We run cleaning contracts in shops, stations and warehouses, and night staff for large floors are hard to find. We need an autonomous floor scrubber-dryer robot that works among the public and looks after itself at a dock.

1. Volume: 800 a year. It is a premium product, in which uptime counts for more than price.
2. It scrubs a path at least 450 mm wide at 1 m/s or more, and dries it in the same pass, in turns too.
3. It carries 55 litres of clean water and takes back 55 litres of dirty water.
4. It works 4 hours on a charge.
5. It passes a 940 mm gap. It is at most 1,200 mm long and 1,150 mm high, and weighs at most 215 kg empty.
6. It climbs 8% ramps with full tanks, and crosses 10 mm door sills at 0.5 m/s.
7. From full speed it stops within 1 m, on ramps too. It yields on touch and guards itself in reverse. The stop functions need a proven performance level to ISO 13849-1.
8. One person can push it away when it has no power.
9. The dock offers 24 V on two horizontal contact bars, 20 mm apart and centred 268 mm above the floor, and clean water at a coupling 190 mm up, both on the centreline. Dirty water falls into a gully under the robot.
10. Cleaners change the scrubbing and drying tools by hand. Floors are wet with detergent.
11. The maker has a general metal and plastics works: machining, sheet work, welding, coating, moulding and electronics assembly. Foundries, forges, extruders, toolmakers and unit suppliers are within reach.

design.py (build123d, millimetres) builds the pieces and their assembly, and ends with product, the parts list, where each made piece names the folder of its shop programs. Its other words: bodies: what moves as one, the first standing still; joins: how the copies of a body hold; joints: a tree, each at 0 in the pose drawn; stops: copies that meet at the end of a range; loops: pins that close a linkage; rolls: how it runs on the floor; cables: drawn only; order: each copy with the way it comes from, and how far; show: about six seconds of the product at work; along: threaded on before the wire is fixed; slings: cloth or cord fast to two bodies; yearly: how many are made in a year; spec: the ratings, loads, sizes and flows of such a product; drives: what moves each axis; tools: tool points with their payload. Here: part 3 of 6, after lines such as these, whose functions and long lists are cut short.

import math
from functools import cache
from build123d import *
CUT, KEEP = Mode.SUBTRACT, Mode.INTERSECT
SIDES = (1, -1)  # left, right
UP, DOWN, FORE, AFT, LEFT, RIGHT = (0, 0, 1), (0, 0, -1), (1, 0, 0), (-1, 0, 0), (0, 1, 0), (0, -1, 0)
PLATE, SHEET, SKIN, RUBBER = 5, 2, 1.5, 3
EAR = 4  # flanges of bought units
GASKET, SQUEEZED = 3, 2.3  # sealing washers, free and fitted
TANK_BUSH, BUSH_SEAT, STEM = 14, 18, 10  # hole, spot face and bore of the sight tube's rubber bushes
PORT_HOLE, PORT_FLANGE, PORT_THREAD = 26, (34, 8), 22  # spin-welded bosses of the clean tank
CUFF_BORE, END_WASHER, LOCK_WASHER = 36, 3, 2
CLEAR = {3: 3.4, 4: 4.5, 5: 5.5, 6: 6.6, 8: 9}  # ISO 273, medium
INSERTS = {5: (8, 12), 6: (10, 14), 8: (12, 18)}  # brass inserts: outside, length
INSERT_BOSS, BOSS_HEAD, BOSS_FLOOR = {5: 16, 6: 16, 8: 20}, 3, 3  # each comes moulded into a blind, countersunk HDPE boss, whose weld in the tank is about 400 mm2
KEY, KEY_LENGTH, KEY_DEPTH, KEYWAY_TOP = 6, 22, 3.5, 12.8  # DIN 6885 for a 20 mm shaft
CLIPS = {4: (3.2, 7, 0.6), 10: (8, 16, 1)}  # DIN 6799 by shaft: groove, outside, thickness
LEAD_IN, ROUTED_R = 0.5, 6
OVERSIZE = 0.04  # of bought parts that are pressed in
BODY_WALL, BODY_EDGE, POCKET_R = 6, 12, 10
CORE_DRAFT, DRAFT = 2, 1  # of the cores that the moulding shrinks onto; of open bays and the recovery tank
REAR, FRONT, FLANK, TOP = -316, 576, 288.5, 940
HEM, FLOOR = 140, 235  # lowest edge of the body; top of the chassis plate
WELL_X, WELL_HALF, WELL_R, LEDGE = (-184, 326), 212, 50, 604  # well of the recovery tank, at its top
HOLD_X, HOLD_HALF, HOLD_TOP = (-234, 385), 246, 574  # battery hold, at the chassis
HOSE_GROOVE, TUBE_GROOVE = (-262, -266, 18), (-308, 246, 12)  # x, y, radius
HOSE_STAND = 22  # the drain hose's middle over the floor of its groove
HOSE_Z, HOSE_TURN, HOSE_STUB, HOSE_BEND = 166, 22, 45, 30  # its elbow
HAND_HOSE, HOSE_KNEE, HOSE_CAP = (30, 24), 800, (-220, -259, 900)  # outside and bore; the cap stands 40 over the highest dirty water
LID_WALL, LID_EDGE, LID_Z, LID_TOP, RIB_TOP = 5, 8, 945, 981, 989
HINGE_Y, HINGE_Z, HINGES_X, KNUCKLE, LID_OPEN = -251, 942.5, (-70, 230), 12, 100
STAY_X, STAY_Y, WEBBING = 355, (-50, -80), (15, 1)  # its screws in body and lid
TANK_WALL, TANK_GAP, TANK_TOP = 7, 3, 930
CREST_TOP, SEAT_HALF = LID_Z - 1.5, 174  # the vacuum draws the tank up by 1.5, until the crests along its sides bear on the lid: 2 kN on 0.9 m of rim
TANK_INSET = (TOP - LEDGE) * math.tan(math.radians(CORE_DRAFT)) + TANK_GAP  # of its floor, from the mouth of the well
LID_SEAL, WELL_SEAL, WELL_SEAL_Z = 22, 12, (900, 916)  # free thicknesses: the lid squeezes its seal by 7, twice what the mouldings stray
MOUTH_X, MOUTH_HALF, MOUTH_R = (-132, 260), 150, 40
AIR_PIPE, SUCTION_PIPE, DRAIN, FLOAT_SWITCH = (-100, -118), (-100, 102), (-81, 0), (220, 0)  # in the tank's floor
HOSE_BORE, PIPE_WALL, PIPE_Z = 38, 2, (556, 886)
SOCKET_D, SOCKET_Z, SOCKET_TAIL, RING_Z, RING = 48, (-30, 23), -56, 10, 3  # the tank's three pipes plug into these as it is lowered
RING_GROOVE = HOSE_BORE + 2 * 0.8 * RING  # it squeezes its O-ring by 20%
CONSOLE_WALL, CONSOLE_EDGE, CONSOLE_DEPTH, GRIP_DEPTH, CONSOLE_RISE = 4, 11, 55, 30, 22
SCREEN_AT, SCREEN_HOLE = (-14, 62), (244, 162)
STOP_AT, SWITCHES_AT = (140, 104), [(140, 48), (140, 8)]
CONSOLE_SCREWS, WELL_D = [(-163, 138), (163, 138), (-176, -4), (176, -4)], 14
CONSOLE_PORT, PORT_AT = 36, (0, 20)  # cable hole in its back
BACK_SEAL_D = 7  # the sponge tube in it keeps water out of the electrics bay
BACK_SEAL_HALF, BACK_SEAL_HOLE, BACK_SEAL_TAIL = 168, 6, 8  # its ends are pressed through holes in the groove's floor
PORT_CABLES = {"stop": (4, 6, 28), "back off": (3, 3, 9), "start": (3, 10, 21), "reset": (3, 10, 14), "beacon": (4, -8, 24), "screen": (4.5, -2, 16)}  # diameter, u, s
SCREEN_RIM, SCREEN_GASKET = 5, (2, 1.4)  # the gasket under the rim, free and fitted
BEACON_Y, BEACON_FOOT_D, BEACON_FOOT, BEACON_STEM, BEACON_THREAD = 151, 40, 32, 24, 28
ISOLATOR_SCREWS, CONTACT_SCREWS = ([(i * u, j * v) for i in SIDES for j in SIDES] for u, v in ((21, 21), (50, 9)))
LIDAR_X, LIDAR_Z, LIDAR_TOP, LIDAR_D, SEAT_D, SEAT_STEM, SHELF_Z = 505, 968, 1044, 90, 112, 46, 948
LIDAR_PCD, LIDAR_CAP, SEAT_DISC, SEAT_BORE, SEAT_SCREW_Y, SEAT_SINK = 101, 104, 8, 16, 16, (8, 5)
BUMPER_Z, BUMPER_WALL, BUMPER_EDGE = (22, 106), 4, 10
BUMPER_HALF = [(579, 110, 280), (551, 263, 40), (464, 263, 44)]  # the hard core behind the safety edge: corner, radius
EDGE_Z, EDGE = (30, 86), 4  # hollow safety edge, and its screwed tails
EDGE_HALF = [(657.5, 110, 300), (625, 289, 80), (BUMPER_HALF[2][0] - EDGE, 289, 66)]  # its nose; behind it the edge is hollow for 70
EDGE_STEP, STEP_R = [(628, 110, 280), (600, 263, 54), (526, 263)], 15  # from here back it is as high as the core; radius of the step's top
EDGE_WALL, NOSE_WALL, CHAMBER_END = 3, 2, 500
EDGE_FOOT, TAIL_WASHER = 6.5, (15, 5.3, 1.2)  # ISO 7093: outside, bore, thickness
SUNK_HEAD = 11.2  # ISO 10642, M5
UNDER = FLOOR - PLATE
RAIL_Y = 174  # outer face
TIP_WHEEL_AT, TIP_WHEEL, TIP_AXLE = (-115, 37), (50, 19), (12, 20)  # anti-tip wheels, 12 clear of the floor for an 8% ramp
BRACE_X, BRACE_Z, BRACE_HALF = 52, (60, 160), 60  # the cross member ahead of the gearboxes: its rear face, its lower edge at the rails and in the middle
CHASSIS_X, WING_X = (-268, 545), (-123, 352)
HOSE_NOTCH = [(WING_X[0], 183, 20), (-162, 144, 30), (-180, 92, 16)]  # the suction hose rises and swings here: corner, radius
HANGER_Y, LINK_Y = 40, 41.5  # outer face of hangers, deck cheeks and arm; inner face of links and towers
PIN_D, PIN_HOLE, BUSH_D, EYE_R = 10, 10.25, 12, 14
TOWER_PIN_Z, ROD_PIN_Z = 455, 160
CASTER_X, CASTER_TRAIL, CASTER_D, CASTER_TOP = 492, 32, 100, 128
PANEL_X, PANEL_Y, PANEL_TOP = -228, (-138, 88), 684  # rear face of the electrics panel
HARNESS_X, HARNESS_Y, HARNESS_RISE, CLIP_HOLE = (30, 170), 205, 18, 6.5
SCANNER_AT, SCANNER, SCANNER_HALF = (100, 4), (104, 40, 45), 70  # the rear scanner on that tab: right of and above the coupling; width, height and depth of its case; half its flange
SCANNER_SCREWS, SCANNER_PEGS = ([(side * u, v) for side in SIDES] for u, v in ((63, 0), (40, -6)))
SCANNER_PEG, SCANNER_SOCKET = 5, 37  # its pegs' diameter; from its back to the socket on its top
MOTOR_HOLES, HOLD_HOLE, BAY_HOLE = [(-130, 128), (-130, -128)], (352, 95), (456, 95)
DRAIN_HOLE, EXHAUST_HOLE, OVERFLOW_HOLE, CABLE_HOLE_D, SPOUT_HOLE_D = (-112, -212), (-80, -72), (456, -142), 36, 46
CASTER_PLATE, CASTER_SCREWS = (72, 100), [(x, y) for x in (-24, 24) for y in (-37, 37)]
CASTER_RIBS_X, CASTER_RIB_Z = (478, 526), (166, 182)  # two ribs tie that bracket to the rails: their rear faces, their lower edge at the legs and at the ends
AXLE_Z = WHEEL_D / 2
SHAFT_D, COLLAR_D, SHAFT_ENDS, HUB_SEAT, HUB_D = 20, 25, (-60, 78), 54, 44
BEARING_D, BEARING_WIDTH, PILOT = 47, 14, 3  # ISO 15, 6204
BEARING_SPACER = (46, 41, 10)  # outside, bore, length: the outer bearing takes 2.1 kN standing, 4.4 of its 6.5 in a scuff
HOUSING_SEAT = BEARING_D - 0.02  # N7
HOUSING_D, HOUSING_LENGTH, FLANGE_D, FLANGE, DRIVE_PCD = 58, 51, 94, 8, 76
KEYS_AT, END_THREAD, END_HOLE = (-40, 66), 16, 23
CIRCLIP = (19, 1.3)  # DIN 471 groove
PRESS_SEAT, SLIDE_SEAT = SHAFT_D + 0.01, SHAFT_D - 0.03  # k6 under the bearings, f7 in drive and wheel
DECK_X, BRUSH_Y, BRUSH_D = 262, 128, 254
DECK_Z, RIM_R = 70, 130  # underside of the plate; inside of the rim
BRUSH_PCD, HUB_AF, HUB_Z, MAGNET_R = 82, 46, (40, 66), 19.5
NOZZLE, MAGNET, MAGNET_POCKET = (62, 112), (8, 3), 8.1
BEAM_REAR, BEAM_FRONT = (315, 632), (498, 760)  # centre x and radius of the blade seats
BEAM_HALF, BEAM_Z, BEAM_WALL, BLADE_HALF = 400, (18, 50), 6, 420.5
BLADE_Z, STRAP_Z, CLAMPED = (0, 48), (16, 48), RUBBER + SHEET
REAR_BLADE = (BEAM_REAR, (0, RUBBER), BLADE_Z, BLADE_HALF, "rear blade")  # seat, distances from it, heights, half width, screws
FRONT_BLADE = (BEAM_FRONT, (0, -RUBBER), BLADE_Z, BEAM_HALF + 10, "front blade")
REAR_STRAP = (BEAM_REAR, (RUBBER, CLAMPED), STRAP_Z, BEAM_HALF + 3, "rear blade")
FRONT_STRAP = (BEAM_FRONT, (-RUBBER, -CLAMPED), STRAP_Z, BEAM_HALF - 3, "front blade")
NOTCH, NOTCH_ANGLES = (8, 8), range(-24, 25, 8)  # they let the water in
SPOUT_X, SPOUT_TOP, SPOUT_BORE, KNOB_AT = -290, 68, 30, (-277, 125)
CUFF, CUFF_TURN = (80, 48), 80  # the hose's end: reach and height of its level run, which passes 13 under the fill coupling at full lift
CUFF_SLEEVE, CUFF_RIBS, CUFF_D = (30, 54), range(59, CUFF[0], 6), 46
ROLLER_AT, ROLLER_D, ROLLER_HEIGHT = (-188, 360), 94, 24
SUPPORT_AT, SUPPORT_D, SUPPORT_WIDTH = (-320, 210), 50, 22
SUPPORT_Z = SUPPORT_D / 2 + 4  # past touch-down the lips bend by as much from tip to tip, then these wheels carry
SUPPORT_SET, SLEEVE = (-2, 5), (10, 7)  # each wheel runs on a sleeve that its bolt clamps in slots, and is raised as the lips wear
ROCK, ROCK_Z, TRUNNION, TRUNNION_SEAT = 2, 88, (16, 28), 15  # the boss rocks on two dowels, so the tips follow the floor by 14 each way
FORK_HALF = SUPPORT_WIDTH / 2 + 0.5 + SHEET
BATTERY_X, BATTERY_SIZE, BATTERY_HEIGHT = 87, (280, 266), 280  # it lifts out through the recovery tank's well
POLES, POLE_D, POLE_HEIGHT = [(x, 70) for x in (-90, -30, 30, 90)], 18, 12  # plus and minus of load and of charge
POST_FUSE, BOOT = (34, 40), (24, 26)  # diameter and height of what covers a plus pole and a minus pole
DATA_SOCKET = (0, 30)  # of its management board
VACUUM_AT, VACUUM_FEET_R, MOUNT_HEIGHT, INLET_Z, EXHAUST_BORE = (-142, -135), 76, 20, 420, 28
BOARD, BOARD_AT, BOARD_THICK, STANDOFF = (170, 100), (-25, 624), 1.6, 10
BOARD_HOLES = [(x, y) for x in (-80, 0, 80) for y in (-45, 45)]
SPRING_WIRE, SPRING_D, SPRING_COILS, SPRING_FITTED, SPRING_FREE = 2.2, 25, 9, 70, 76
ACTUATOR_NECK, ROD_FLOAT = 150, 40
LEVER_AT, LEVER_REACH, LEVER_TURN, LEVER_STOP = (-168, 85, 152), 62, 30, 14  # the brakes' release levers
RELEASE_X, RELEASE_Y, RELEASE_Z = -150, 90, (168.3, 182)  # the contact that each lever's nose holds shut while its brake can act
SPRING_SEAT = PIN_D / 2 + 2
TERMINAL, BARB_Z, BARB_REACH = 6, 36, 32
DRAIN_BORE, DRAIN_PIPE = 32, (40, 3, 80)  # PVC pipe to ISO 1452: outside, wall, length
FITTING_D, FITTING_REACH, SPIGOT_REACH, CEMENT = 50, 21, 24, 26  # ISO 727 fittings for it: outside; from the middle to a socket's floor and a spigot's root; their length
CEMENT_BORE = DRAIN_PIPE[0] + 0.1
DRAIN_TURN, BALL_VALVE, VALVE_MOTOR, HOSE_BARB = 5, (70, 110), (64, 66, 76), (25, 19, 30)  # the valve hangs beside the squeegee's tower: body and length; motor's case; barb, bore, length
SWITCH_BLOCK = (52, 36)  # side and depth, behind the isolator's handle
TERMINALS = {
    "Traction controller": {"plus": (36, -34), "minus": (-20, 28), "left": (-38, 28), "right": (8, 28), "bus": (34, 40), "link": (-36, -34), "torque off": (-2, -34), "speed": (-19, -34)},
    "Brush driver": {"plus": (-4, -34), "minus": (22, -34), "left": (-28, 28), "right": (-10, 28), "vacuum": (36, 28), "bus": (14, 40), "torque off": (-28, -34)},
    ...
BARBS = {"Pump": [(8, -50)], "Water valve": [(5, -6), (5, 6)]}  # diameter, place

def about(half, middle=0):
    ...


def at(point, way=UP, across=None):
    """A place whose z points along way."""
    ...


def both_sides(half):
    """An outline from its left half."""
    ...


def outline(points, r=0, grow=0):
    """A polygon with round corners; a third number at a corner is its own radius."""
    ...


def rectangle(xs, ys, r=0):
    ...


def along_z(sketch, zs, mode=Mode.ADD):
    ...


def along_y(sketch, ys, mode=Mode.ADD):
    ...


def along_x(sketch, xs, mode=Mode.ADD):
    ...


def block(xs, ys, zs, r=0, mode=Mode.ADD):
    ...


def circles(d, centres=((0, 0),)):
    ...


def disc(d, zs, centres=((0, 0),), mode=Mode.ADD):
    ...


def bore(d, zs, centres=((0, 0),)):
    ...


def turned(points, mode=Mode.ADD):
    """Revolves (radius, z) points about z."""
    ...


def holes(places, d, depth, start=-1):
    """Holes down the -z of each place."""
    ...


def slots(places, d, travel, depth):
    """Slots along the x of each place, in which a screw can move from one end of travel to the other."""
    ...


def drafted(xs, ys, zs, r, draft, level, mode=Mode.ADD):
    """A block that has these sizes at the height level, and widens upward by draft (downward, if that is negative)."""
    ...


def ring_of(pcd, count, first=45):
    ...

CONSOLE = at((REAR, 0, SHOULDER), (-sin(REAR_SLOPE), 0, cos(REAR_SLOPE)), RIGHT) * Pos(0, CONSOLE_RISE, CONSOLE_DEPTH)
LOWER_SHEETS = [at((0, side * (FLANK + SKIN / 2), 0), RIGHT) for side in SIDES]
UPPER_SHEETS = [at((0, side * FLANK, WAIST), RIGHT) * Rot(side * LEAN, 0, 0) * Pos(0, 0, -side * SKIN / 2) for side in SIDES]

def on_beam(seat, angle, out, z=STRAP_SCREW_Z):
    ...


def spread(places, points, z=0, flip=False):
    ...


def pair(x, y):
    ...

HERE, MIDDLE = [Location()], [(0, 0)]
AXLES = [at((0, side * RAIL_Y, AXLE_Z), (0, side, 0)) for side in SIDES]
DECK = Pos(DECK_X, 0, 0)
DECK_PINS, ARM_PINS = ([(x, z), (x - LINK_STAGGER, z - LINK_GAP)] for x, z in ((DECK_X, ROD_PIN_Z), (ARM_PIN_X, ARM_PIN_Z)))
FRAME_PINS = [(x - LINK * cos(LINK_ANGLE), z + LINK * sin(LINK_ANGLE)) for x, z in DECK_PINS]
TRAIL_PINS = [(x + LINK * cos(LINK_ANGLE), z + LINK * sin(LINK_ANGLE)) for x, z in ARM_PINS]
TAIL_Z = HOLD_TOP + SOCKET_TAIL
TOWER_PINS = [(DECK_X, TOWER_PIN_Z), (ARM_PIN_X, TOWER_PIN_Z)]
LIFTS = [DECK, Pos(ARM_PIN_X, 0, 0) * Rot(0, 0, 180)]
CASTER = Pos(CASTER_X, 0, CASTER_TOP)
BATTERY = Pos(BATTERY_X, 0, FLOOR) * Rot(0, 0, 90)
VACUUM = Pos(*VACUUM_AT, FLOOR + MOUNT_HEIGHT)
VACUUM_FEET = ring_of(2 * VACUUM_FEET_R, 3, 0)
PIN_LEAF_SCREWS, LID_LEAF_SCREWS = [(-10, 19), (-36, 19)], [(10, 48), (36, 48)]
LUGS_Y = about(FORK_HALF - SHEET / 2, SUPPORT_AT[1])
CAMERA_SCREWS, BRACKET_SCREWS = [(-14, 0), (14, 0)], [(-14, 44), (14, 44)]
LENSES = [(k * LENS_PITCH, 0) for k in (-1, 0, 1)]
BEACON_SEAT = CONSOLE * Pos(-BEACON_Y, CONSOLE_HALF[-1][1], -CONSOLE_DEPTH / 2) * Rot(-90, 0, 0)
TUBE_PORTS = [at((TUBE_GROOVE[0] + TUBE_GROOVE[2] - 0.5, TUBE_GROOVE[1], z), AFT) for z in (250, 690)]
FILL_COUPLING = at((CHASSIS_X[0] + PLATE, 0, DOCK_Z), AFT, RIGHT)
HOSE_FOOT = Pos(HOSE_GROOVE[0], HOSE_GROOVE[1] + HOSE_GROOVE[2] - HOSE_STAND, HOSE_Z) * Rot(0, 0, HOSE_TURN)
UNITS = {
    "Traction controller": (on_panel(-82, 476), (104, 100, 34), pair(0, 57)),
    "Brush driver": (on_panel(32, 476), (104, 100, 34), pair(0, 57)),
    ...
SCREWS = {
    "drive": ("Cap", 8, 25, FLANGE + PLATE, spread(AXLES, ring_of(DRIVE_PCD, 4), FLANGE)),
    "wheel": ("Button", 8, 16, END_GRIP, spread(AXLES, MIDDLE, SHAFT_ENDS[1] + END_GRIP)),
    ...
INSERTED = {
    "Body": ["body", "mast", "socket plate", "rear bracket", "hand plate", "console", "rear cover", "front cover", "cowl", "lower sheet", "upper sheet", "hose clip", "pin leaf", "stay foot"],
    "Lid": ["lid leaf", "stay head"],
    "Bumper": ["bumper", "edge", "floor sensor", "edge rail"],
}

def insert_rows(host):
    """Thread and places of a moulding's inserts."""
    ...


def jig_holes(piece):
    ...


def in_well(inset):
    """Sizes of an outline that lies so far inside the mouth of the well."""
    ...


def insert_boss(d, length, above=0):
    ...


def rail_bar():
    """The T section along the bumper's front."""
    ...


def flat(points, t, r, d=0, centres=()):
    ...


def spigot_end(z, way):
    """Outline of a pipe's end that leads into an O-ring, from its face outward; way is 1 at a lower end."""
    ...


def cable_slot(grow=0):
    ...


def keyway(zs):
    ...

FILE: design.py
def crescent(out, zs, draft):
    """What lies between the two blade seats, wider by out on each side at the top and by out + draft at the bottom."""
    with BuildPart() as part:
        for (x, r), way, mode in ((BEAM_REAR, 1, Mode.ADD), (BEAM_FRONT, -1, CUT)):
            section = outline([(0, zs[0]), (r + way * (out + draft), zs[0]), (r + way * out, zs[1]), (0, zs[1])])
            revolve(Pos(x, 0, 0) * (Plane.XZ * section), Axis((x, 0, 0), UP), mode=mode)
    return part.part


def beam_casting(stock):
    (low, top), end = BEAM_Z, ROLLER_AT[1] - 20
    with BuildPart() as channel:
        with BuildSketch(Plane.XY.offset(low)) as plan:
            add(rectangle((2 * REAR, 0), about(end)))
            add(circles(2 * (BEAM_REAR[1] - BEAM_WALL), [(BEAM_REAR[0], 0)]), mode=KEEP)
            add(circles(2 * (BEAM_FRONT[1] + BEAM_WALL), [(BEAM_FRONT[0], 0)]), mode=CUT)
            fillet(plan.vertices(), 6)
        extrude(amount=top - low - BEAM_WALL, taper=2)
        fillet(channel.edges().group_by(Axis.Z)[-1], 3)
    with BuildPart() as part:
        add(crescent(stock, BEAM_Z, -stock / 3))
        along_x(outline([(-BEAM_HALF + 1, low), (BEAM_HALF - 1, low), (BEAM_HALF, top), (-BEAM_HALF, top)]), (2 * REAR, 0), KEEP)
        add(channel.part, mode=CUT)
        with Locations(*[(x, y, top - 9) for x, y in pair(*KNOB_AT)]):
            Cone(7.5, 8, 10)  # bosses
        with Locations((SPOUT_X, 0, (top + SPOUT_TOP) / 2)):
            Cone(HOSE_BORE / 2 + 0.4, HOSE_BORE / 2, SPOUT_TOP - top)
    return part.part


def make_squeegee_beam():
    with BuildPart() as part:
        add(beam_casting(0))
        bore(SPOUT_BORE, (BEAM_Z[0], SPOUT_TOP), [(SPOUT_X, 0)])
        jig_holes("squeegee_beam")
    return part.part


def bow_angle(seat, outs, half):
    return math.degrees(math.asin(half / (seat[1] + max(outs))))


def bowed(seat, outs, zs, half, joint, d):
    """A strip on a blade seat, between two distances from it, that ends half to each side."""
    (x, r), angle = seat, bow_angle(seat, outs, half)
    section = Pos(x, 0, 0) * Rot(0, 0, 180 - angle) * (Plane.XZ * rectangle([r + out for out in sorted(outs)], zs))
    revolve(section, Axis((x, 0, 0), UP), 2 * angle)
    holes(SCREWS[joint][4], d, CLAMPED + 1)


def make_rear_blade():
    with BuildPart() as part:
        bowed(*REAR_BLADE, CLEAR[5])
    return part.part


def make_front_blade():
    with BuildPart() as part:
        bowed(*FRONT_BLADE, CLEAR[5])
        notch = rectangle(about(NOTCH[1]), about(NOTCH[0] / 2))
        extrude([on_beam(BEAM_FRONT, angle, -1, 0) * notch.face() for angle in NOTCH_ANGLES], CLAMPED, both=True, mode=CUT)
    return part.part


def make_rear_strap():
    with BuildPart() as part:
        bowed(*REAR_STRAP, CLEAR[6])
    return part.part


def make_front_strap():
    with BuildPart() as part:
        bowed(*FRONT_STRAP, CLEAR[6])
    return part.part


def lug(y):
    """Carries a support wheel's bolt in an upright slot; its foot is welded to the rear strap, y from the middle."""
    (x, r), low, top = BEAM_REAR, STRAP_Z[0] - SUPPORT_Z, STRAP_Z[1] - SUPPORT_Z - 2
    foot = x - math.sqrt((r + CLAMPED) ** 2 - (y - SHEET / 2) ** 2) - SUPPORT_AT[0]
    with BuildPart() as part:
        add(flat([(low, low, 8), (foot, low), (foot, top), (low, -low, 8)], SHEET, 0))
        slots([at((0, 0, SHEET / 2), UP, LEFT)], CLEAR[6], SUPPORT_SET, SHEET)
    return part.part


def make_inner_lug():
    return lug(LUGS_Y[0])


def make_outer_lug():
    return lug(LUGS_Y[1])


def make_wheel_sleeve():
    with BuildPart() as part:
        disc(SLEEVE[0], about(FORK_HALF - SHEET))
        bore(SLEEVE[1], about(FORK_HALF))
    return part.part


def make_support_wheel():
    r, z, hub = SUPPORT_D / 2, SUPPORT_WIDTH / 2, SLEEVE[0] / 2
    half = [(hub + 0.3, z), (hub + 2.8, z), (hub + 3.1, 1.4, 1), (r - 3.4, 1.4, 1), (r - 3.1, z - 1), (r - 0.4, z - 1, 1.5)]
    with BuildPart() as part:
        turned([(hub + 0.15, 0), *half, (r, 0), *both_sides(half)[len(half):]])
    return part.part


def make_tip_roller():
    r, h = ROLLER_D / 2, ROLLER_HEIGHT
    with BuildPart() as part:
        turned([(5.15, 0), (8, 0), (8.3, 12, 1), (26.3, 12, 3), (28.4, h - 3, 1), (r - 3.4, h - 3, 1), (r - 3, 0), (r, 0), (r - 0.5, h, 3.5), (26, h, 3.5), (24, 15, 1),
                (8.3, 15, 1), (8, h), (5.4, h)])
    return part.part


def make_control_board():
    with BuildPart() as part:
        block(about(BOARD[0] / 2), about(BOARD[1] / 2), (0, BOARD_THICK))
        bore(3.2, (0, BOARD_THICK), BOARD_HOLES)
    return part.part


# ---------------------------------------------------------------- bought parts


def stack(*steps, hole=0):
    """Round steps (diameter, from, to) along z."""
    with BuildPart() as part:
        for d, *zs in steps:
            disc(d, zs)
        if hole:
            bore(hole, (min(step[1] for step in steps), max(step[2] for step in steps)))
    return part.part


def hexagon(af):
    with BuildSketch() as sketch:
        RegularPolygon(af / 2, 6, major_radius=False)
    return sketch.sketch


def tube_along(path, d, hole):
    with BuildSketch(Plane(path @ 0, z_dir=path % 0)) as sketch:
        Circle(d / 2)
        Circle(hole / 2, mode=CUT)
    sweep(sketch.sketch, path)


def make_screw(head, d, length):
    across, high, key = {"Cap": {3: (5.5, 3, 2.5), 4: (7, 4, 3), 5: (8.5, 5, 4), 6: (10, 6, 5), 8: (13, 8, 6)}, "Button": {5: (9.5, 2.75, 3), 6: (10.5, 3.3, 4), 8: (14, 4.4, 5)}}[head][d]
    crown = [(across / 2, high, d / 10)] if head == "Cap" else [(across / 2, 0.15 * high), (0.4 * across, 0.65 * high, d / 2), (0.22 * across, high)]
    with BuildPart() as part:
        turned([(0, -length), (d / 2 - 0.5, -length), (d / 2, 0.5 - length), (d / 2, 0), (across / 2, 0), *crown, (0, high)])
        along_z(hexagon(key), (0.45 * high, high), CUT)
    return part.part


def make_sunk_screw(d, length):
    with BuildPart() as part:
        turned([(0, -length), (d / 2 - 0.5, -length), (d / 2, 0.5 - length), (d / 2, (d - SUNK_HEAD) / 2), (SUNK_HEAD / 2, 0), (0, 0)])
        along_z(hexagon(3), (-2, 0), CUT)
    return part.part


def make_shoulder_screw():
    with BuildPart() as part:
        add(stack((8, -13, 0), (10, 0, 25), (16, 25, 32)))
        chamfer(part.edges().sort_by(Axis.Z)[-1], 1)
        along_z(hexagon(5), (28, 32), CUT)
    return part.part


def make_nut(d, af, height):
    with BuildPart() as part:
        along_z(hexagon(af), (0, height))
        bore(d, (0, height))
    return part.part


def make_lock_nut(d, af, body, height):
    with BuildPart() as part:
        add(make_nut(d, af, body))
        add(stack((0.9 * af, body, height), hole=d))
    return part.part


def make_insert(d):
    return stack((INSERTS[d][0], -INSERTS[d][1], 0), hole=d)


def make_insert_boss(d):
    outside, length = INSERTS[d]
    with BuildPart() as part:
        add(insert_boss(d, length + BOSS_FLOOR))
        bore(outside, (-length, 0))
    return part.part


def make_clip(groove, outside, t):
    with BuildPart() as part:
        add(stack((outside, 0, t), hole=groove))
        block((0, outside), about(0.43 * groove), (0, t), mode=CUT)
    return part.part

def make_key():
    with BuildPart() as part:
        with BuildSketch(Plane.YZ.offset(SHAFT_D / 2 - KEY_DEPTH)):
            SlotOverall(KEY_LENGTH, KEY, rotation=90)
        extrude(amount=KEY)
    return part.part


def make_bearing_ring(outside, inside):
    with BuildPart() as part:
        add(stack((outside, 0, BEARING_WIDTH), hole=inside))
        chamfer(part.edges().filter_by(GeomType.CIRCLE), 0.3)
    return part.part


def make_drive(side):
    """Right-angle gearmotor with a hollow shaft; brake and encoder sit on the motor's tail."""
    axis = [(-side * 52, -46)]
    with BuildPart() as part:
        block(about(48), sorted((side * 45, -side * 95)), (-84, -PLATE), 14)
        disc(HOUSING_SEAT - 0.05, (-PLATE, PILOT))
        for d, xs in ((80, (-155, -48)), (70, (-182, -155)), (50, (-197, -182))):
            along_x(circles(d, axis), xs)
        block(about(12, MOTOR_HOLES[0][0]), sorted((-side * 88, -side * 104)), about(12, -46), 3)  # socket
        pivot, face = (LEVER_AT[0], axis[0][0]), LEVER_AT[1] - RAIL_Y
        for d, zs in ((20, (face + 0.2, -70)), (8, (face - EAR - 1, -70)), (14, (face - EAR - 3, face - EAR - 0.2))):  # the release lever's pivot
            disc(d, zs, [pivot])
        disc(4, (face - EAR, -70), [(pivot[0] + LEVER_STOP, pivot[1])])
        block(about(9, RELEASE_X), sorted(side * (AXLE_Z - z) for z in RELEASE_Z), about(11, RELEASE_Y - RAIL_Y), 2)
        bore(38, (-PLATE - 2, PILOT))
        bore(34.2, (-80, 0))
        bore(8, (-PLATE - 16, -PLATE), ring_of(DRIVE_PCD, 4))
    return part.part


def make_brake_lever():
    """Lifted, its cam goes past centre and holds the brake off, so the robot can be pushed without power."""
    with BuildPart() as part:
        along_z(outline([(-LEVER_REACH, -7), (-14, -7), (0, -16), (22, -16), (22, 16), (0, 16), (-14, 7), (-LEVER_REACH, 7)], 6), about(EAR / 2))
        with BuildSketch():
            SlotArc(CenterArc((0, 0), LEVER_STOP, 0.4, LEVER_TURN - 0.8, mode=Mode.PRIVATE), 4.2)
            Circle(4.05)
        extrude(amount=EAR, both=True, mode=CUT)
    return part.part


def make_anti_tip_wheel():
    with BuildPart() as part:
        disc(TIP_WHEEL[0], (0, TIP_WHEEL[1]))
        fillet(part.edges().filter_by(GeomType.CIRCLE), 3)
        bore(TIP_AXLE[0] + 0.2, (0, TIP_WHEEL[1]))
    return part.part


def make_trunnion():
    with BuildPart() as part:
        disc(TRUNNION[0], (0, TRUNNION[1]))
        chamfer(part.edges().filter_by(GeomType.CIRCLE), TRUNNION[0] / 10)
    return part.part


def make_bush(shaft, outside, length, flange, t):
    return stack((flange, -t, 0), (outside + OVERSIZE, 0, length - t), hole=shaft + 0.1)


def make_drive_sleeve():
    with BuildPart() as part:
        add(stack((34, -79.8, PILOT - CIRCLIP[1]), hole=SHAFT_D))
        keyway((-80, PILOT))
    return part.part


def make_caster_plate():
    with BuildPart() as part:
        block(about(CASTER_PLATE[0] / 2), about(CASTER_PLATE[1] / 2), (-EAR, 0), 8)
        add(stack((62, -10, -EAR), (16, -20.2, -10), (26, -23, -20.2)))
        bore(CLEAR[8], (-EAR, 0), CASTER_SCREWS)
    return part.part


def make_caster_fork():
    axle = (-CASTER_TRAIL, CASTER_D / 2 - CASTER_TOP)
    with BuildPart() as part:
        add(stack((66, -20.1, -10.1), hole=16.1))
        for ys in ((17, 21), (-21, -17)):
            along_y(outline([(24, -18), (-24, -18), (axle[0] - 18, axle[1] - 12, 10), (axle[0] + 8, axle[1] - 12, 10)]), ys)
        along_y(circles(12, [axle]), about(23))
    return part.part


def make_caster_wheel():
    with BuildPart() as part:
        turned(both_sides([(6.05, 16.8), (14, 16.8), (16, 8), (36, 8), (38, 16), (CASTER_D / 2, 16, 7)]))
    return part.part


def make_brush_motor():
    with BuildPart() as part:
        turned([(0, -PLATE), (20, -PLATE), (20, 0), (49, 0), (49, 12, 2), (36, 24), (0, 24)])
        block(about(34), about(34), (12, 110), 10)
        for side in SIDES:
            along_y(rectangle(about(22), (28, 36), 3), about(4, side * 34), CUT)  # cast recess over the foot
        for angle in (0, 90):
            extrude(Rot(0, 0, angle) * (Plane.XZ * outline([(-47, 11), (47, 11), (34, 26), (-34, 26)])), 2.5, both=True)  # ribs
        add(stack((66, 110, 228), (58, 228, 240), (16, 240, 250)))
        bore(26.1, (-PLATE, 4))
        bore(34.2, (4, 30))
        bore(6, (0, 10), ring_of(BRUSH_PCD, 4))
    return part.part


def make_brush_shaft():
    low, shoulder = (z - DECK_Z - PLATE for z in (HUB_Z[0] + 1, HUB_Z[1]))
    with BuildPart() as part:
        add(stack((SLIDE_SEAT, low, shoulder), (26, shoulder, 4.1), (34, 4.1, 29.9)))
        block((0, SHAFT_D / 2 - KEY_DEPTH + KEY), about(KEY / 2), (low + 2, shoulder - 2))
        bore(8, (low, low + END_THREAD))
    return part.part


def make_brush():
    r = BRUSH_D / 2
    with BuildPart() as part:
        turned([(15, 28), (80, 28), (78, 0), (r, 0), (r - 6, 28), (r - 4, 28), (r - 4, 40, 3), (82, 40), (80, 48), (77, 48), (75, 36), (50, 36), (34, 42), (33, 56), (15, 56)])
        along_z(hexagon(HUB_AF + 0.4), (HUB_Z[0] - 2, 56), CUT)
        bore(12, (20, 40), ring_of(126, 8))  # the water runs from the trough to the bristles
    return part.part


def make_brush_keeper():
    return make_nut(30, HUB_AF + 0.4, 2)


def make_nozzle():
    with BuildPart() as part:
        disc(10, (-12, 0))
        along_z(hexagon(14), (0, 20))
        along_x(circles(5, [(0, 13)]), (0, 22))
        bore(5, (-12, 16))
        along_x(circles(3, [(0, 13)]), (0, 22), CUT)
    return part.part


def make_actuator(lift):
    with BuildPart() as part:
        along_y(rectangle(about(12), (-30, 12), 11), about(10))
        block((-20, 66), about(22), (-50, -16), 16)
        disc(32, (-ACTUATOR_NECK - 5, -50))
        disc(42, (-130, -50), [(44, 0)])
        disc(12, (-16, -8), [(48, 0)])  # socket
        along_y(circles(PIN_D + 0.1), about(10), CUT)
        bore(26, (-ACTUATOR_NECK, 10 - ACTUATOR_NECK + lift[1] - lift[0]))
        bore(20.1, (-ACTUATOR_NECK - 5, -ACTUATOR_NECK))
    return part.part


def make_actuator_rod(lift, pin_z):
    nut, seat = TOWER_PIN_Z - pin_z - ACTUATOR_NECK - lift[0], SPRING_SEAT + SPRING_FITTED
    with BuildPart() as part:
        add(stack((20, -13, nut), (30, seat, seat + 3), (25.9, nut, nut + 10)))
        along_y(rectangle(about(PIN_D / 2 + 0.05), (-PIN_D / 2 - 0.05, PIN_D / 2 + ROD_FLOAT), 5), about(10), CUT)  # the pin rides up this slot against the spring
    return part.part


def make_knob():
    with BuildPart() as part:
        add(stack((8, -25, 0), (20, 0, 8), (44, 8, 17)))
        bore(14, (8, 17), ring_of(50, 5))
    return part.part


def make_hose_elbow():
    """Rubber elbow with the cuff and the first ribs of the suction hose."""
    with BuildPart() as part:
        with BuildLine(Plane.XZ) as way:
            FilletPolyline((0, 0), (0, CUFF[1]), CUFF, radius=28)
        tube_along(way.wire(), 43, CUFF_BORE)
        add([at((0, 0, CUFF[1]), FORE) * stack((CUFF_D, *xs), hole=41) for xs in (CUFF_SLEEVE, *[about(1.2, x) for x in CUFF_RIBS])])
    return part.part


def make_air_hose():
    x, y, z = AIR_PIPE[0] - VACUUM_AT[0], AIR_PIPE[1] - VACUUM_AT[1], TAIL_Z + 22 - INLET_Z
    with BuildPart() as part:
        with BuildLine() as way:
            FilletPolyline((0, 0, 0), (0, 0, 42), (x, y, z - 40), (x, y, z), radius=36)
        tube_along(way.wire(), 43, CUFF_BORE)
    return part.part


def make_hose_clamp():
    with BuildPart() as part:
        add(stack((44.2, -4.5, 4.5)))
        block((-30, -20), about(9), about(5.5), 2)  # worm housing
        along_y(circles(5, [(-27, 0)]), (8, 13))
        block((-28.5, -25.5), (12, 28), about(7))  # wing of its thumb screw
        bore(42.6, about(6))
    return part.part


def make_vacuum_motor():
    top, outlet = INLET_Z - FLOOR - MOUNT_HEIGHT, -MOUNT_HEIGHT - 3 * PLATE
    exhaust = [(EXHAUST_HOLE[0] - VACUUM_AT[0], EXHAUST_HOLE[1] - VACUUM_AT[1])]
    with BuildPart() as part:
        along_z(outline(ring_of(2 * VACUUM_FEET_R + 44, 3, 0), 11), (0, EAR))
        turned([(0, 0), (44, 0), (44, top - 70), (66, top - 70, 6), (66, top, 10), (HOSE_BORE / 2, top), (HOSE_BORE / 2, top + 24), (0, top + 24)])
        disc(46, (-10, top - 20), exhaust)  # silencer
        disc(CABLE_HOLE_D - 4, (outlet, 0), exhaust)  # the damp air leaves under the chassis
        disc(44, (top - 60, top - 24), [(44, 44)])
        block((-12, 12), (40, 54), (50, 74), 3)  # socket
        bore(32, (top - 50, top + 24))
        bore(120, (top - 54, top - 30))
        bore(36, (top - 54, top - 30), [(44, 44)])
        bore(EXHAUST_BORE, (outlet, top - 30), exhaust)
        bore(CLEAR[6], (0, EAR), VACUUM_FEET)
    return part.part


def make_rubber_mount():
    with BuildPart() as part:
        add(stack((6, -15, 0), (20, 0, MOUNT_HEIGHT)))
        bore(6, (MOUNT_HEIGHT - 10, MOUNT_HEIGHT))
    return part.part


def make_battery():
    with BuildPart() as part:
        block(about(BATTERY_SIZE[0] / 2), about(BATTERY_SIZE[1] / 2), (0, BATTERY_HEIGHT), 8)
        chamfer(part.edges().group_by(Axis.Z)[0] + part.edges().group_by(Axis.Z)[-1], 3)
        disc(POLE_D, (BATTERY_HEIGHT, BATTERY_HEIGHT + POLE_HEIGHT), POLES)
        disc(14, (BATTERY_HEIGHT, BATTERY_HEIGHT + TERMINAL), [DATA_SOCKET])
        bore(8, (BATTERY_HEIGHT - 3, BATTERY_HEIGHT + POLE_HEIGHT), POLES)
        for x in about(BATTERY_SIZE[0] / 2 - 45):  # grips
            block(about(35, x), about(50), (BATTERY_HEIGHT - 35, BATTERY_HEIGHT), 10, CUT)
            block(about(9, x), about(50), (BATTERY_HEIGHT - 12, BATTERY_HEIGHT))
    return part.part


def make_post_fuse():
    """It is bolted straight onto a plus pole, and its cover reaches down over it."""
    with BuildPart() as part:
        disc(POST_FUSE[0], (1 - POLE_HEIGHT, POST_FUSE[1] - POLE_HEIGHT))
        fillet(part.edges().sort_by(Axis.Z)[-1], 4)
        bore(POLE_D + 2, (-POLE_HEIGHT, 0))
        disc(8, (-POLE_HEIGHT, 0))
    return part.part


def make_pole_boot():
    with BuildPart() as part:
        turned([(0, 0), (POLE_D / 2 - 0.4, 0), (POLE_D / 2 - 0.4, -POLE_HEIGHT), (BOOT[0] / 2, -POLE_HEIGHT), (BOOT[0] / 2, BOOT[1] - POLE_HEIGHT, 5), (0, BOOT[1] - POLE_HEIGHT)])
    return part.part


def make_unit(name):
    _, (width, length, height), screws = UNITS[name]
    with BuildPart() as part:
        block(about(max(width / 2, abs(screws[0][0]) + 6)), about(max(length / 2, abs(screws[0][1]) + 6)), (0, EAR), 3)
        if name == "Pump":
            block(about(width / 2), (-length / 2, -25), (0, height), 6)
            along_y(circles(width - 2, [(0, width / 2 + 2)]), (-25, length / 2))
        elif name in ("Contactor", "Water valve"):
            block(about(width / 2), about(length / 2), (0, height - 12), 6)
            disc(min(width, length), (0, height))
        else:
            block(about(width / 2), about(length / 2), (0, height), 4)
        if width > 100:  # cooling fins
            for side in SIDES:
                for z in range(PLATE + 3, height - 4, 6):
                    block(about(3, side * width / 2), about(length / 2), (z, z + 3), mode=CUT)
        disc(8 if name in BARBS else 10, (height - 12, height + TERMINAL), list(TERMINALS[name].values()))
        for d, y in BARBS.get(name, ()):
            along_x(circles(d, [(y, BARB_Z)]), (-BARB_REACH, 0))
        bore(CLEAR[4], (0, EAR), screws)
    return part.part


def make_camera():
    with BuildPart() as part:
        block(about(45), about(12.5), (0, 25), 12)
        bore(14, (24, 25), LENSES)
        bore(4, (0, 6), CAMERA_SCREWS)
        disc(9, (-6, 0), [(34, 0)])  # socket
    return part.part


def make_lidar():
    r, top = LIDAR_D / 2, LIDAR_TOP - LIDAR_Z
    with BuildPart() as part:
        turned([(0, -6), (6, -6), (6, 0), (SEAT_D / 2, 0), (SEAT_D / 2, EAR), (r, EAR), (r, 14), (r - 2, 15), (r - 1, top - 11), (LIDAR_CAP / 2, top - 8), (LIDAR_CAP / 2, top, 4), (0, top)])
        add([Pos(x, y, top) * stack((14, -8, -4), (6, -4, -2), (3, -24, -8)) for x, y in ring_of(LIDAR_CAP + 8, 4)])  # ears of the cap, with their screws
        bore(10, (top - 11, top), ring_of(LIDAR_PCD, 3, 60))  # for the driver
        bore(CLEAR[4], (0, EAR), ring_of(LIDAR_PCD, 3, 60))
    return part.part


def make_screen():
    u, s, catch = SCREEN_HOLE[0] / 2, SCREEN_HOLE[1] / 2, -SCREEN_GASKET[1] - CONSOLE_WALL - 0.1
    with BuildPart() as part:
        block(about(u + SCREEN_RIM), about(s + SCREEN_RIM), (0, 1.5), 9)
        block(about(u - 0.2), about(s - 0.2), (-22 - SCREEN_GASKET[1], 0), ROUTED_R)
        for x in (-90, 0, 90):  # spring catches, which keep the gasket squeezed
            along_x(outline([(-s - 0.6, catch), (s + 0.6, catch), (s - 0.4, catch - 8), (0.4 - s, catch - 8)]), about(8, x))
        extrude(Plane.XY.offset(1.5) * rectangle(about(u - 3), about(s - 3), 9), -8, taper=35, mode=CUT)
    return part.part


def make_screen_gasket():
    (u, s), (free, fitted) = (size / 2 for size in SCREEN_HOLE), SCREEN_GASKET
    with BuildPart() as part:
        block(about(u + SCREEN_RIM), about(s + SCREEN_RIM), (fitted - free, fitted), 9)
        block(about(u - 0.2), about(s - 0.2), about(free), ROUTED_R, CUT)
    return part.part


def make_console_seal():
    u, z = BACK_SEAL_HALF, -BACK_SEAL_D / 2
    with BuildPart() as part:
        with BuildLine() as path:
            FilletPolyline((-u, 0, BACK_SEAL_TAIL), (-u, 0, z), (u, 0, z), (u, 0, BACK_SEAL_TAIL), radius=4.5)
        sweep(Pos(-u, 0, BACK_SEAL_TAIL) * circles(BACK_SEAL_D), path.wire())
    return part.part


def make_well_plug():
    with BuildPart() as part:
        add(stack((WELL_D + 0.4, -10, 0), (WELL_D + 2, 0, 0.6)))
        bore(WELL_D - 2, (-8.5, 1))
    return part.part


def make_port_seal():
    with BuildPart() as part:
        disc(CONSOLE_PORT + 1.6, (0, CONSOLE_WALL), [PORT_AT])
        disc(CONSOLE_PORT + 6, (-1.5, 0), [PORT_AT])
        for d, *centre in PORT_CABLES.values():
            bore(d, about(CONSOLE_WALL), [tuple(centre)])
    return part.part


def make_stop_button():
    with BuildPart() as part:
        turned([(0, -28), (11, -28), (11, 6), (14, 6), (14, 9), (10, 10), (10, 16), (16, 16), (16, 28, 5), (0, 29)])
    return part.part


def make_stop_collar():
    with BuildPart() as part:
        turned([(11.1, 0), (21, 0), (21, 3), (16, 6), (11.1, 6)])
    return part.part


def make_switch():
    with BuildPart() as part:
        turned([(0, -26), (8, -26), (8, 0), (13, 0), (12, 6, 1), (8, 6), (8, 9, 1), (0, 9)])
    return part.part


def make_beacon():
    with BuildPart() as part:
        turned([(0, -BEACON_STEM), (6, -BEACON_STEM), (6, 0), (24, 0), (24, 12), (23, 13), (22, 56, 9), (0, 56)])
    return part.part


def make_lamp():
    with BuildPart() as part:
        block(about(27), about(10.5), (0, 4), 10)
        fillet(part.edges().group_by(Axis.Z)[-1], 2)
        disc(16, (-14, 0))
    return part.part


def make_light_strip():
    with BuildPart() as part:
        block(about(10), about(72), (0, 5), 8)
        fillet(part.edges().group_by(Axis.Z)[-1], 2)
        disc(8, (-8, 0))
    return part.part


def make_isolator():
    with BuildPart() as part:
        add(stack((22, -26, 0), (48, 0, 6), (38, 6, 11)))
        block(about(20), about(5), (11, 21), 4)
    return part.part


def make_switch_block():
    side, depth = SWITCH_BLOCK
    with BuildPart() as part:
        block(about(side / 2), about(side / 2), (-PLATE - depth, -PLATE), 3)
        bore(22, (-26, 0))
        bore(4, (-PLATE - 10, 0), ISOLATOR_SCREWS)
    return part.part


def make_dock_contacts():
    with BuildPart() as part:
        block(about(57), about(17), (0, 6), 3)
        for y in (-10, 10):
            block(about(42), about(5, y), (6, 10), 2)
        block(about(44), about(2), (6, 14), 1)  # rib between the poles
        disc(16, (-14, 0))
        bore(CLEAR[4], (0, 6), CONTACT_SCREWS)
    return part.part


def edge_shape(nose, wall):
    """The edge's nose and step, smaller by nose at the front of the one and by wall elsewhere."""
    with BuildPart() as part:
        for half, inset, (low, top), r in ((EDGE_HALF, nose, EDGE_Z, BUMPER_EDGE), (EDGE_STEP, wall, BUMPER_Z, STEP_R)):
            with BuildPart():
                along_z(outline(both_sides(half), grow=-inset), (low + wall, top - wall))
                fillet(edges().group_by(Axis.Z)[0], BUMPER_EDGE - inset)
                fillet(edges().group_by(Axis.Z)[-1], r - inset)
    return part.part


def make_safety_edge():  # the switch strip lies in its nose; top and bottom fold outward as it gives
    with BuildPart() as chamber:
        add(edge_shape(NOSE_WALL, EDGE_WALL))
        along_z(outline(both_sides(BUMPER_HALF), grow=EDGE_FOOT), BUMPER_Z, CUT)
        block((0, CHAMBER_END), about(2 * FLANK), BUMPER_Z, mode=CUT)
    with BuildPart() as part:
        add(edge_shape(0, 0))
        along_z(outline(both_sides(BUMPER_HALF)), BUMPER_Z, CUT)
        add(chamber.part, mode=CUT)
        block((0, CHAMBER_END), about(180), EDGE_Z, mode=CUT)
        add(rail_bar(), mode=CUT)
        holes(SCREWS["edge"][4], CLEAR[5], 2 * EDGE)
    return part.part


def make_floor_sensor():
    with BuildPart() as part:
        block(about(11), about(56), (0, EAR), 5)
        along_y(outline([(-11, 0), (11, 0), (11, 6), (-4, 18), (-11, 18)]), about(40))
        bore(CLEAR[5], (0, EAR), pair(0, 48))
    return part.part


def make_rear_scanner():
    width, height, depth = SCANNER
    case = [(-width / 2, 0), (width / 2, 0), (width / 2, depth, 30), (-width / 2, depth, 30)]
    with BuildPart() as part:
        block(about(SCANNER_HALF), about(height / 2), (0, EAR), 3)
        along_y(outline(case), about(height / 2))
        along_y(circles(10, [(0, SCANNER_SOCKET)]), (0, height / 2 + TERMINAL))
        disc(SCANNER_PEG, (-EAR, 0), SCANNER_PEGS)
        chamfer(part.edges().group_by(Axis.Z)[0], LEAD_IN)
        bore(CLEAR[4], (0, EAR), SCANNER_SCREWS)
    return part.part


def make_pin_leaf():
    with BuildPart() as part:
        along_z(outline([(-0.1, 0), (-20, 0), (-20, 8), (-45, 8), (-45, 28), (-0.1, 28)]), (-2.5, -1))
        along_x(circles(7), (-20, -0.1))
        along_x(circles(4.02), (-1, KNUCKLE + 0.1))
        along_x(circles(CLIPS[4][0]), (0, KNUCKLE + 1))
        along_x(circles(3.9), (KNUCKLE + 0.8, KNUCKLE + 2))
        bore(CLEAR[5], (-3, 0), PIN_LEAF_SCREWS)
    return part.part


def make_lid_leaf():
    with BuildPart() as part:
        along_z(outline([(0.1, 0), (KNUCKLE, 0), (KNUCKLE, 8), (45, 8), (45, 54), (0.1, 54)]), (1, 2.5))
        along_x(circles(7), (0.1, KNUCKLE))
        along_x(circles(4), (0, 15), CUT)
        bore(CLEAR[5], (0, 3), LID_LEAF_SCREWS)
    return part.part


def make_lid_stay():
    """It lies folded once between body and lid, and is taut when the lid is open."""
    (width, t), gap = WEBBING, LID_Z - TOP
    foot, head = (Vector(0, y - HINGE_Y, side * (t - gap) / 2) for y, side in zip(STAY_Y, SIDES))
    taut = (head.rotate(Axis.X, LID_OPEN) - foot).length
    fold = (sum(STAY_Y) + math.pi * (gap - t) / 2 - taut) / 2
    with BuildPart() as part:
        with BuildSketch() as section:
            add(circles(gap, [(fold, gap / 2)]))
            add(circles(gap - 2 * t, [(fold, gap / 2)]), mode=CUT)
            add(rectangle((fold, 0), (0, gap)), mode=CUT)
            for y, z in zip(STAY_Y, (0, gap - t)):
                add(rectangle((fold, y + width / 2), (z, z + t)))
        along_x(section.sketch, about(width / 2))
        for y, z in zip(STAY_Y, (0, gap - t)):
            bore(CLEAR[5], (z, z + t), [(0, y)])
    return part.part


def make_harness_clip():
    with BuildPart() as part:
        add(stack((CLIP_HOLE + OVERSIZE, -PLATE - 3, 0), (14, 0, 4)))
        along_x(circles(2 * HARNESS_RISE - 2, [(0, HARNESS_RISE)]), about(4))
        along_x(circles(2 * HARNESS_RISE - 6, [(0, HARNESS_RISE)]), about(8), CUT)
    return part.part


def make_slot_grommet():
    with BuildPart() as part:
        along_x(cable_slot(0.3), (PANEL_X, PANEL_X + PLATE + 1))
        along_x(cable_slot(3), (PANEL_X - 2, PANEL_X))
        along_x(cable_slot(-2), about(2 * PLATE, PANEL_X), CUT)
    return part.part


def make_hose_guard():
    (rear, _), (x, *_), (_, y, _) = CHASSIS_X, HOSE_NOTCH[0], HOSE_NOTCH[-1]
    notch = [(x, FLANK), *HOSE_NOTCH, (REAR, y), (REAR, FLANK)]
    with BuildPart() as part:
        along_z(outline(notch, grow=0.3), (UNDER, FLOOR))
        along_z(outline(notch, grow=3), (FLOOR, FLOOR + 2))
        along_z(outline(notch, grow=-2), (UNDER, FLOOR + 2), CUT)
        block((rear + 8, 0), (0, HOLD_HALF - 6), (UNDER, FLOOR + 2), mode=KEEP)
    return part.part


def make_tank_seal():
    def ring(out, zs, mode=Mode.ADD):
        block((MOUTH_X[0] - out, MOUTH_X[1] + out), about(MOUTH_HALF + out), zs, MOUTH_R + out, mode)

    with BuildPart() as part:
        ring(SEAT_HALF - POCKET_R - MOUTH_HALF, (0, LID_SEAL))
        ring(0, (-TANK_WALL, 0))
        ring(-3, (-TANK_WALL, LID_SEAL), CUT)
    return part.part


def make_well_seal():  # keeps spilt water out of the hold
    with BuildPart() as part:
        for out, mode in ((WELL_SEAL, Mode.ADD), (0, CUT)):
            xs, ys, r = in_well(TANK_INSET - out)
            drafted(xs, ys, WELL_SEAL_Z, r, DRAFT, LEDGE, mode)
    return part.part


def push_fit_socket(tail):
    """A bulkhead socket with a cone and a ring groove; tail is the outline of its lower end, from outside to inside."""
    (low, top), seat, groove = SOCKET_Z, HOSE_BORE / 2 + 0.3, RING_GROOVE / 2
    inside = [(DRAIN_BORE / 2, low + 2), (seat, low + 5), (seat, RING_Z - 2), (groove, RING_Z - 2), (groove, RING_Z + 2), (seat, RING_Z + 2), (seat, RING_Z + 5), (seat + 6, top)]
    with BuildPart() as part:
        turned([*inside, (SOCKET_D / 2 + 4, top), (SOCKET_D / 2 + 4, 0), (SOCKET_D / 2, 0), *tail])
    return part.part


def make_pipe_socket():
    return push_fit_socket([(SOCKET_D / 2, SOCKET_Z[0]), (HOSE_BORE / 2, SOCKET_Z[0]), (HOSE_BORE / 2, SOCKET_TAIL), (DRAIN_BORE / 2, SOCKET_TAIL)])


def make_drain_socket():
    r = CEMENT_BORE / 2
    return push_fit_socket([(SOCKET_D / 2, SOCKET_TAIL), (r, SOCKET_TAIL), (r, SOCKET_Z[0]), (DRAIN_BORE / 2, SOCKET_Z[0])])


def make_tank_outlet():
    low = PIPE_Z[0] - LEDGE
    with BuildPart() as part:
        turned([(0, low), *spigot_end(low, 1), (HOSE_BORE / 2, TANK_WALL), (0, TANK_WALL)])
        disc(54, (-4, 0))
        bore(DRAIN_BORE, (low, TANK_WALL))
    return part.part


def make_socket_ring():
    with BuildPart() as part:
        Torus((HOSE_BORE + RING) / 2, RING / 2)
    return part.part


def bend_over(reach):
    """A return bend that fits over a standpipe."""
    with BuildLine(Plane.XZ) as way:
        ThreePointArc((0, 0), (reach / 2, reach / 2), (reach, 0))
    tube_along(way.wire(), 40, HOSE_BORE - 2 * PIPE_WALL)
    add(stack((SOCKET_D, -24, 0), hole=HOSE_BORE + 0.3))
    bore(RING_GROOVE, about(2, -RING_Z))


def make_float_cage():
    with BuildPart() as part:
        bend_over(58)
        with Locations((58, 0, 0)):
            add(stack((58, -75, 0)))
        bore(52, (-72, -3), [(58, 0)])
        bore(HOSE_BORE - 2 * PIPE_WALL, (-75, 0), [(58, 0)])
        block(about(9, 58), about(40), (-66, -10), mode=CUT)
        block((58, 100), about(9), (-66, -10), mode=CUT)
    return part.part


def make_float_ball():
    with BuildPart() as part:
        Sphere(22)
    return part.part


def make_debris_basket():
    with BuildPart() as part:
        bend_over(58)
        block((30, 170), about(43), (-90, 0), 12)
        block((32, 168), about(41), (-88, -2), 10, CUT)
        block((90, 166), about(39), (-3, 0), 10, CUT)
        for x in range(50, 160, 12):
            block(about(1.5, x), about(50), (-84, -24), mode=CUT)
    return part.part


def pipe_fitting(sockets, spigots=()):
    """Cement sockets and spigots that meet in a ball, each along its way."""
    end, tip = FITTING_REACH + CEMENT, SPIGOT_REACH + CEMENT
    with BuildPart() as part:
        Sphere(FITTING_D / 2 - 1)
        add([at((0, 0, 0), way) * stack((FITTING_D - 3, 0, end), (FITTING_D, FITTING_REACH + 5, end)) for way in sockets])
        add([at((0, 0, 0), way) * stack((FITTING_D - 3, 0, SPIGOT_REACH), (DRAIN_PIPE[0], 0, tip)) for way in spigots])
        Sphere(DRAIN_BORE / 2 + 1, mode=CUT)
        add([at((0, 0, 0), way) * stack((DRAIN_BORE, 0, tip)) for way in (*sockets, *spigots)], mode=CUT)
        add([at((0, 0, 0), way) * stack((CEMENT_BORE, FITTING_REACH, end)) for way in sockets], mode=CUT)
    return part.part


def make_drain_tee():  # its branch takes the tank's outlet; one end leads to the valve, the other to the hand hose
    return pipe_fitting([UP, LEFT, RIGHT])


def make_drain_elbow():
    return pipe_fitting([DOWN], [RIGHT])


def make_drain_valve():
    (d, length), (width, reach, height) = BALL_VALVE, VALVE_MOTOR
    with BuildPart() as part:
        add(stack((FITTING_D, *about(length / 2)), (d, *about(length / 2 - CEMENT + 3))))
        along_y(circles(36), (0, d / 2 + 8))  # neck
        block(about(width / 2), (d / 2 + 8, d / 2 + 8 + reach), about(height / 2), 8)
        bore(DRAIN_BORE, about(length / 2))
        for side in SIDES:
            bore(CEMENT_BORE, about(CEMENT / 2, side * (length - CEMENT) / 2))
    return part.part


def make_level_tube():
    rise = TUBE_PORTS[1].position.Z - TUBE_PORTS[0].position.Z
    with BuildPart() as part:
        add(stack((17, 0, rise), (20, -12, 12), (20, rise - 12, rise + 12)))
        along_x(circles(STEM, [(0, 0), (0, rise)]), (0, 24))
        along_x(circles(STEM + 1, [(0, 0), (0, rise)]), (19, 21))  # barbs behind the bushes
        bore(12, (-4, rise + 4))
        along_x(circles(6, [(0, 0), (0, rise)]), (0, 24), CUT)
    return part.part


def make_drain_hose():
    cap = (HOSE_FOOT.inverse() * Pos(HOSE_CAP)).position
    with BuildPart() as part:
        with BuildLine() as way:
            FilletPolyline((HOSE_STUB, 0, 0), (0, 0, 0), (0, 0, HOSE_KNEE - HOSE_Z), cap, radius=HOSE_BEND)
        path = way.wire()
        tube_along(path, *HAND_HOSE)
        add(at(path @ 1, path % 1, (path % 1).cross(Vector(UP))) * stack((HAND_HOSE[0] + 4, -20, 4)))
    return part.part


def make_hose_clip():
    with BuildPart() as part:
        along_y(circles(2 * HOSE_GROOVE[2], [(0, HOSE_GROOVE[2])]), about(8))
        block(about(9), about(8), (0, 10), mode=KEEP)
        along_y(circles(33, [(0, HOSE_STAND)]), about(8))
        along_y(circles(30, [(0, HOSE_STAND)]), about(8), CUT)
        block(about(20), about(8), (HOSE_STAND + 6, 50), mode=CUT)
        bore(10.5, (3, 12))
        bore(CLEAR[5], (0, 3))
    return part.part


def make_strainer():
    with BuildPart() as part:
        turned([(0, -14), (PORT_THREAD / 2, -14), (PORT_THREAD / 2, 0), (20, 0), (20, 16), (18, 17), (18, 38, 8), (0, 38)])
        along_x(circles(8, [(0, 9)]), (0, 34))
        bore(12, (-14, 14))
        along_x(circles(5, [(0, 9)]), (0, 34), CUT)
    return part.part


def make_overflow_elbow():
    with BuildPart() as part:
        add(stack((PORT_THREAD, -14, 0), (30, 0, 4), (PORT_THREAD, 4, 25)))
        along_x(circles(19, [(0, 14)]), (0, 40))
        bore(15, (-14, 22))
        along_x(circles(14, [(0, 14)]), (0, 40), CUT)
    return part.part


# ---------------------------------------------------------------- where the copies stand


def across(x, y, z):
    """A place for a piece drawn as it is seen from the right."""
    return at((x, y, z), RIGHT)

def behind(places, wall):
    return spread(places, MIDDLE, -wall, True)


def sealed(places):
    return spread(places, MIDDLE, SQUEEZED)


def screw_name(joint):
    return "{} screw M{}x{}".format(*SCREWS[joint])


def insert_places(d, hosts=INSERTED):
    return [place for host in hosts for size, places in insert_rows(host) if size == d for place in places]


def in_boss(port):
    """Where a fitting stands that is screwed into a boss of the clean tank."""
    return port * Pos(0, 0, PORT_FLANGE[1] + SQUEEZED)


PINS = [across(x, 0, z) for x, z in FRAME_PINS + DECK_PINS + TRAIL_PINS + ARM_PINS + TOWER_PINS]
MOUNTS, NOZZLES = spread([VACUUM], VACUUM_FEET, -MOUNT_HEIGHT), spread([DECK], pair(*NOZZLE), DECK_Z + PLATE)
BEARINGS = [axle * Pos(0, 0, PILOT + k * (BEARING_WIDTH + BEARING_SPACER[2])) for axle in AXLES for k in (1, 0)]
ELBOW = Pos(SPOUT_X, 0, BEAM_Z[1] + 2) * Rot(0, 0, CUFF_TURN)
STOP_SEAT, *SWITCH_SEATS = spread([CONSOLE], [STOP_AT, *SWITCHES_AT])
FLOAT_SEAT = Pos(*FLOAT_SWITCH, LEDGE + TANK_WALL)
POLE_TOPS = spread([BATTERY], POLES, SHEET + BATTERY_HEIGHT + POLE_HEIGHT)

PLACES = {
    "Chassis": HERE,
    "Rail": [across(0, side * (RAIL_Y - PLATE / 2), 0) for side in SIDES],
    "Cross member": [at((BRACE_X + PLATE / 2, 0, 0), FORE)],
    "Hanger": [across(0, side * (HANGER_Y - PLATE / 2), 0) for side in SIDES],
    "Tower": spread(LIFTS, MIDDLE, FLOOR),
    "Caster bracket": [CASTER],
    "Caster rib": [at((x + PLATE / 2, 0, 0), FORE) for x in CASTER_RIBS_X],
    "Left bumper bracket": HERE,
    "Right bumper bracket": HERE,
    "Dock tab": spread([FILL_COUPLING], MIDDLE, -PLATE / 2),
    "Body": HERE,
    "Lid": HERE,
    "Recovery tank": HERE,
    "Console": [CONSOLE],
    "Beacon foot": [Pos(BEACON_SEAT.position)],
    "Bumper": HERE,
    "Edge rail": HERE,
    "Rear cover": HERE,
    "Front cover": HERE,
    "Cowl": HERE,
    "Lower sheet": LOWER_SHEETS,
    "Upper sheet": UPPER_SHEETS,
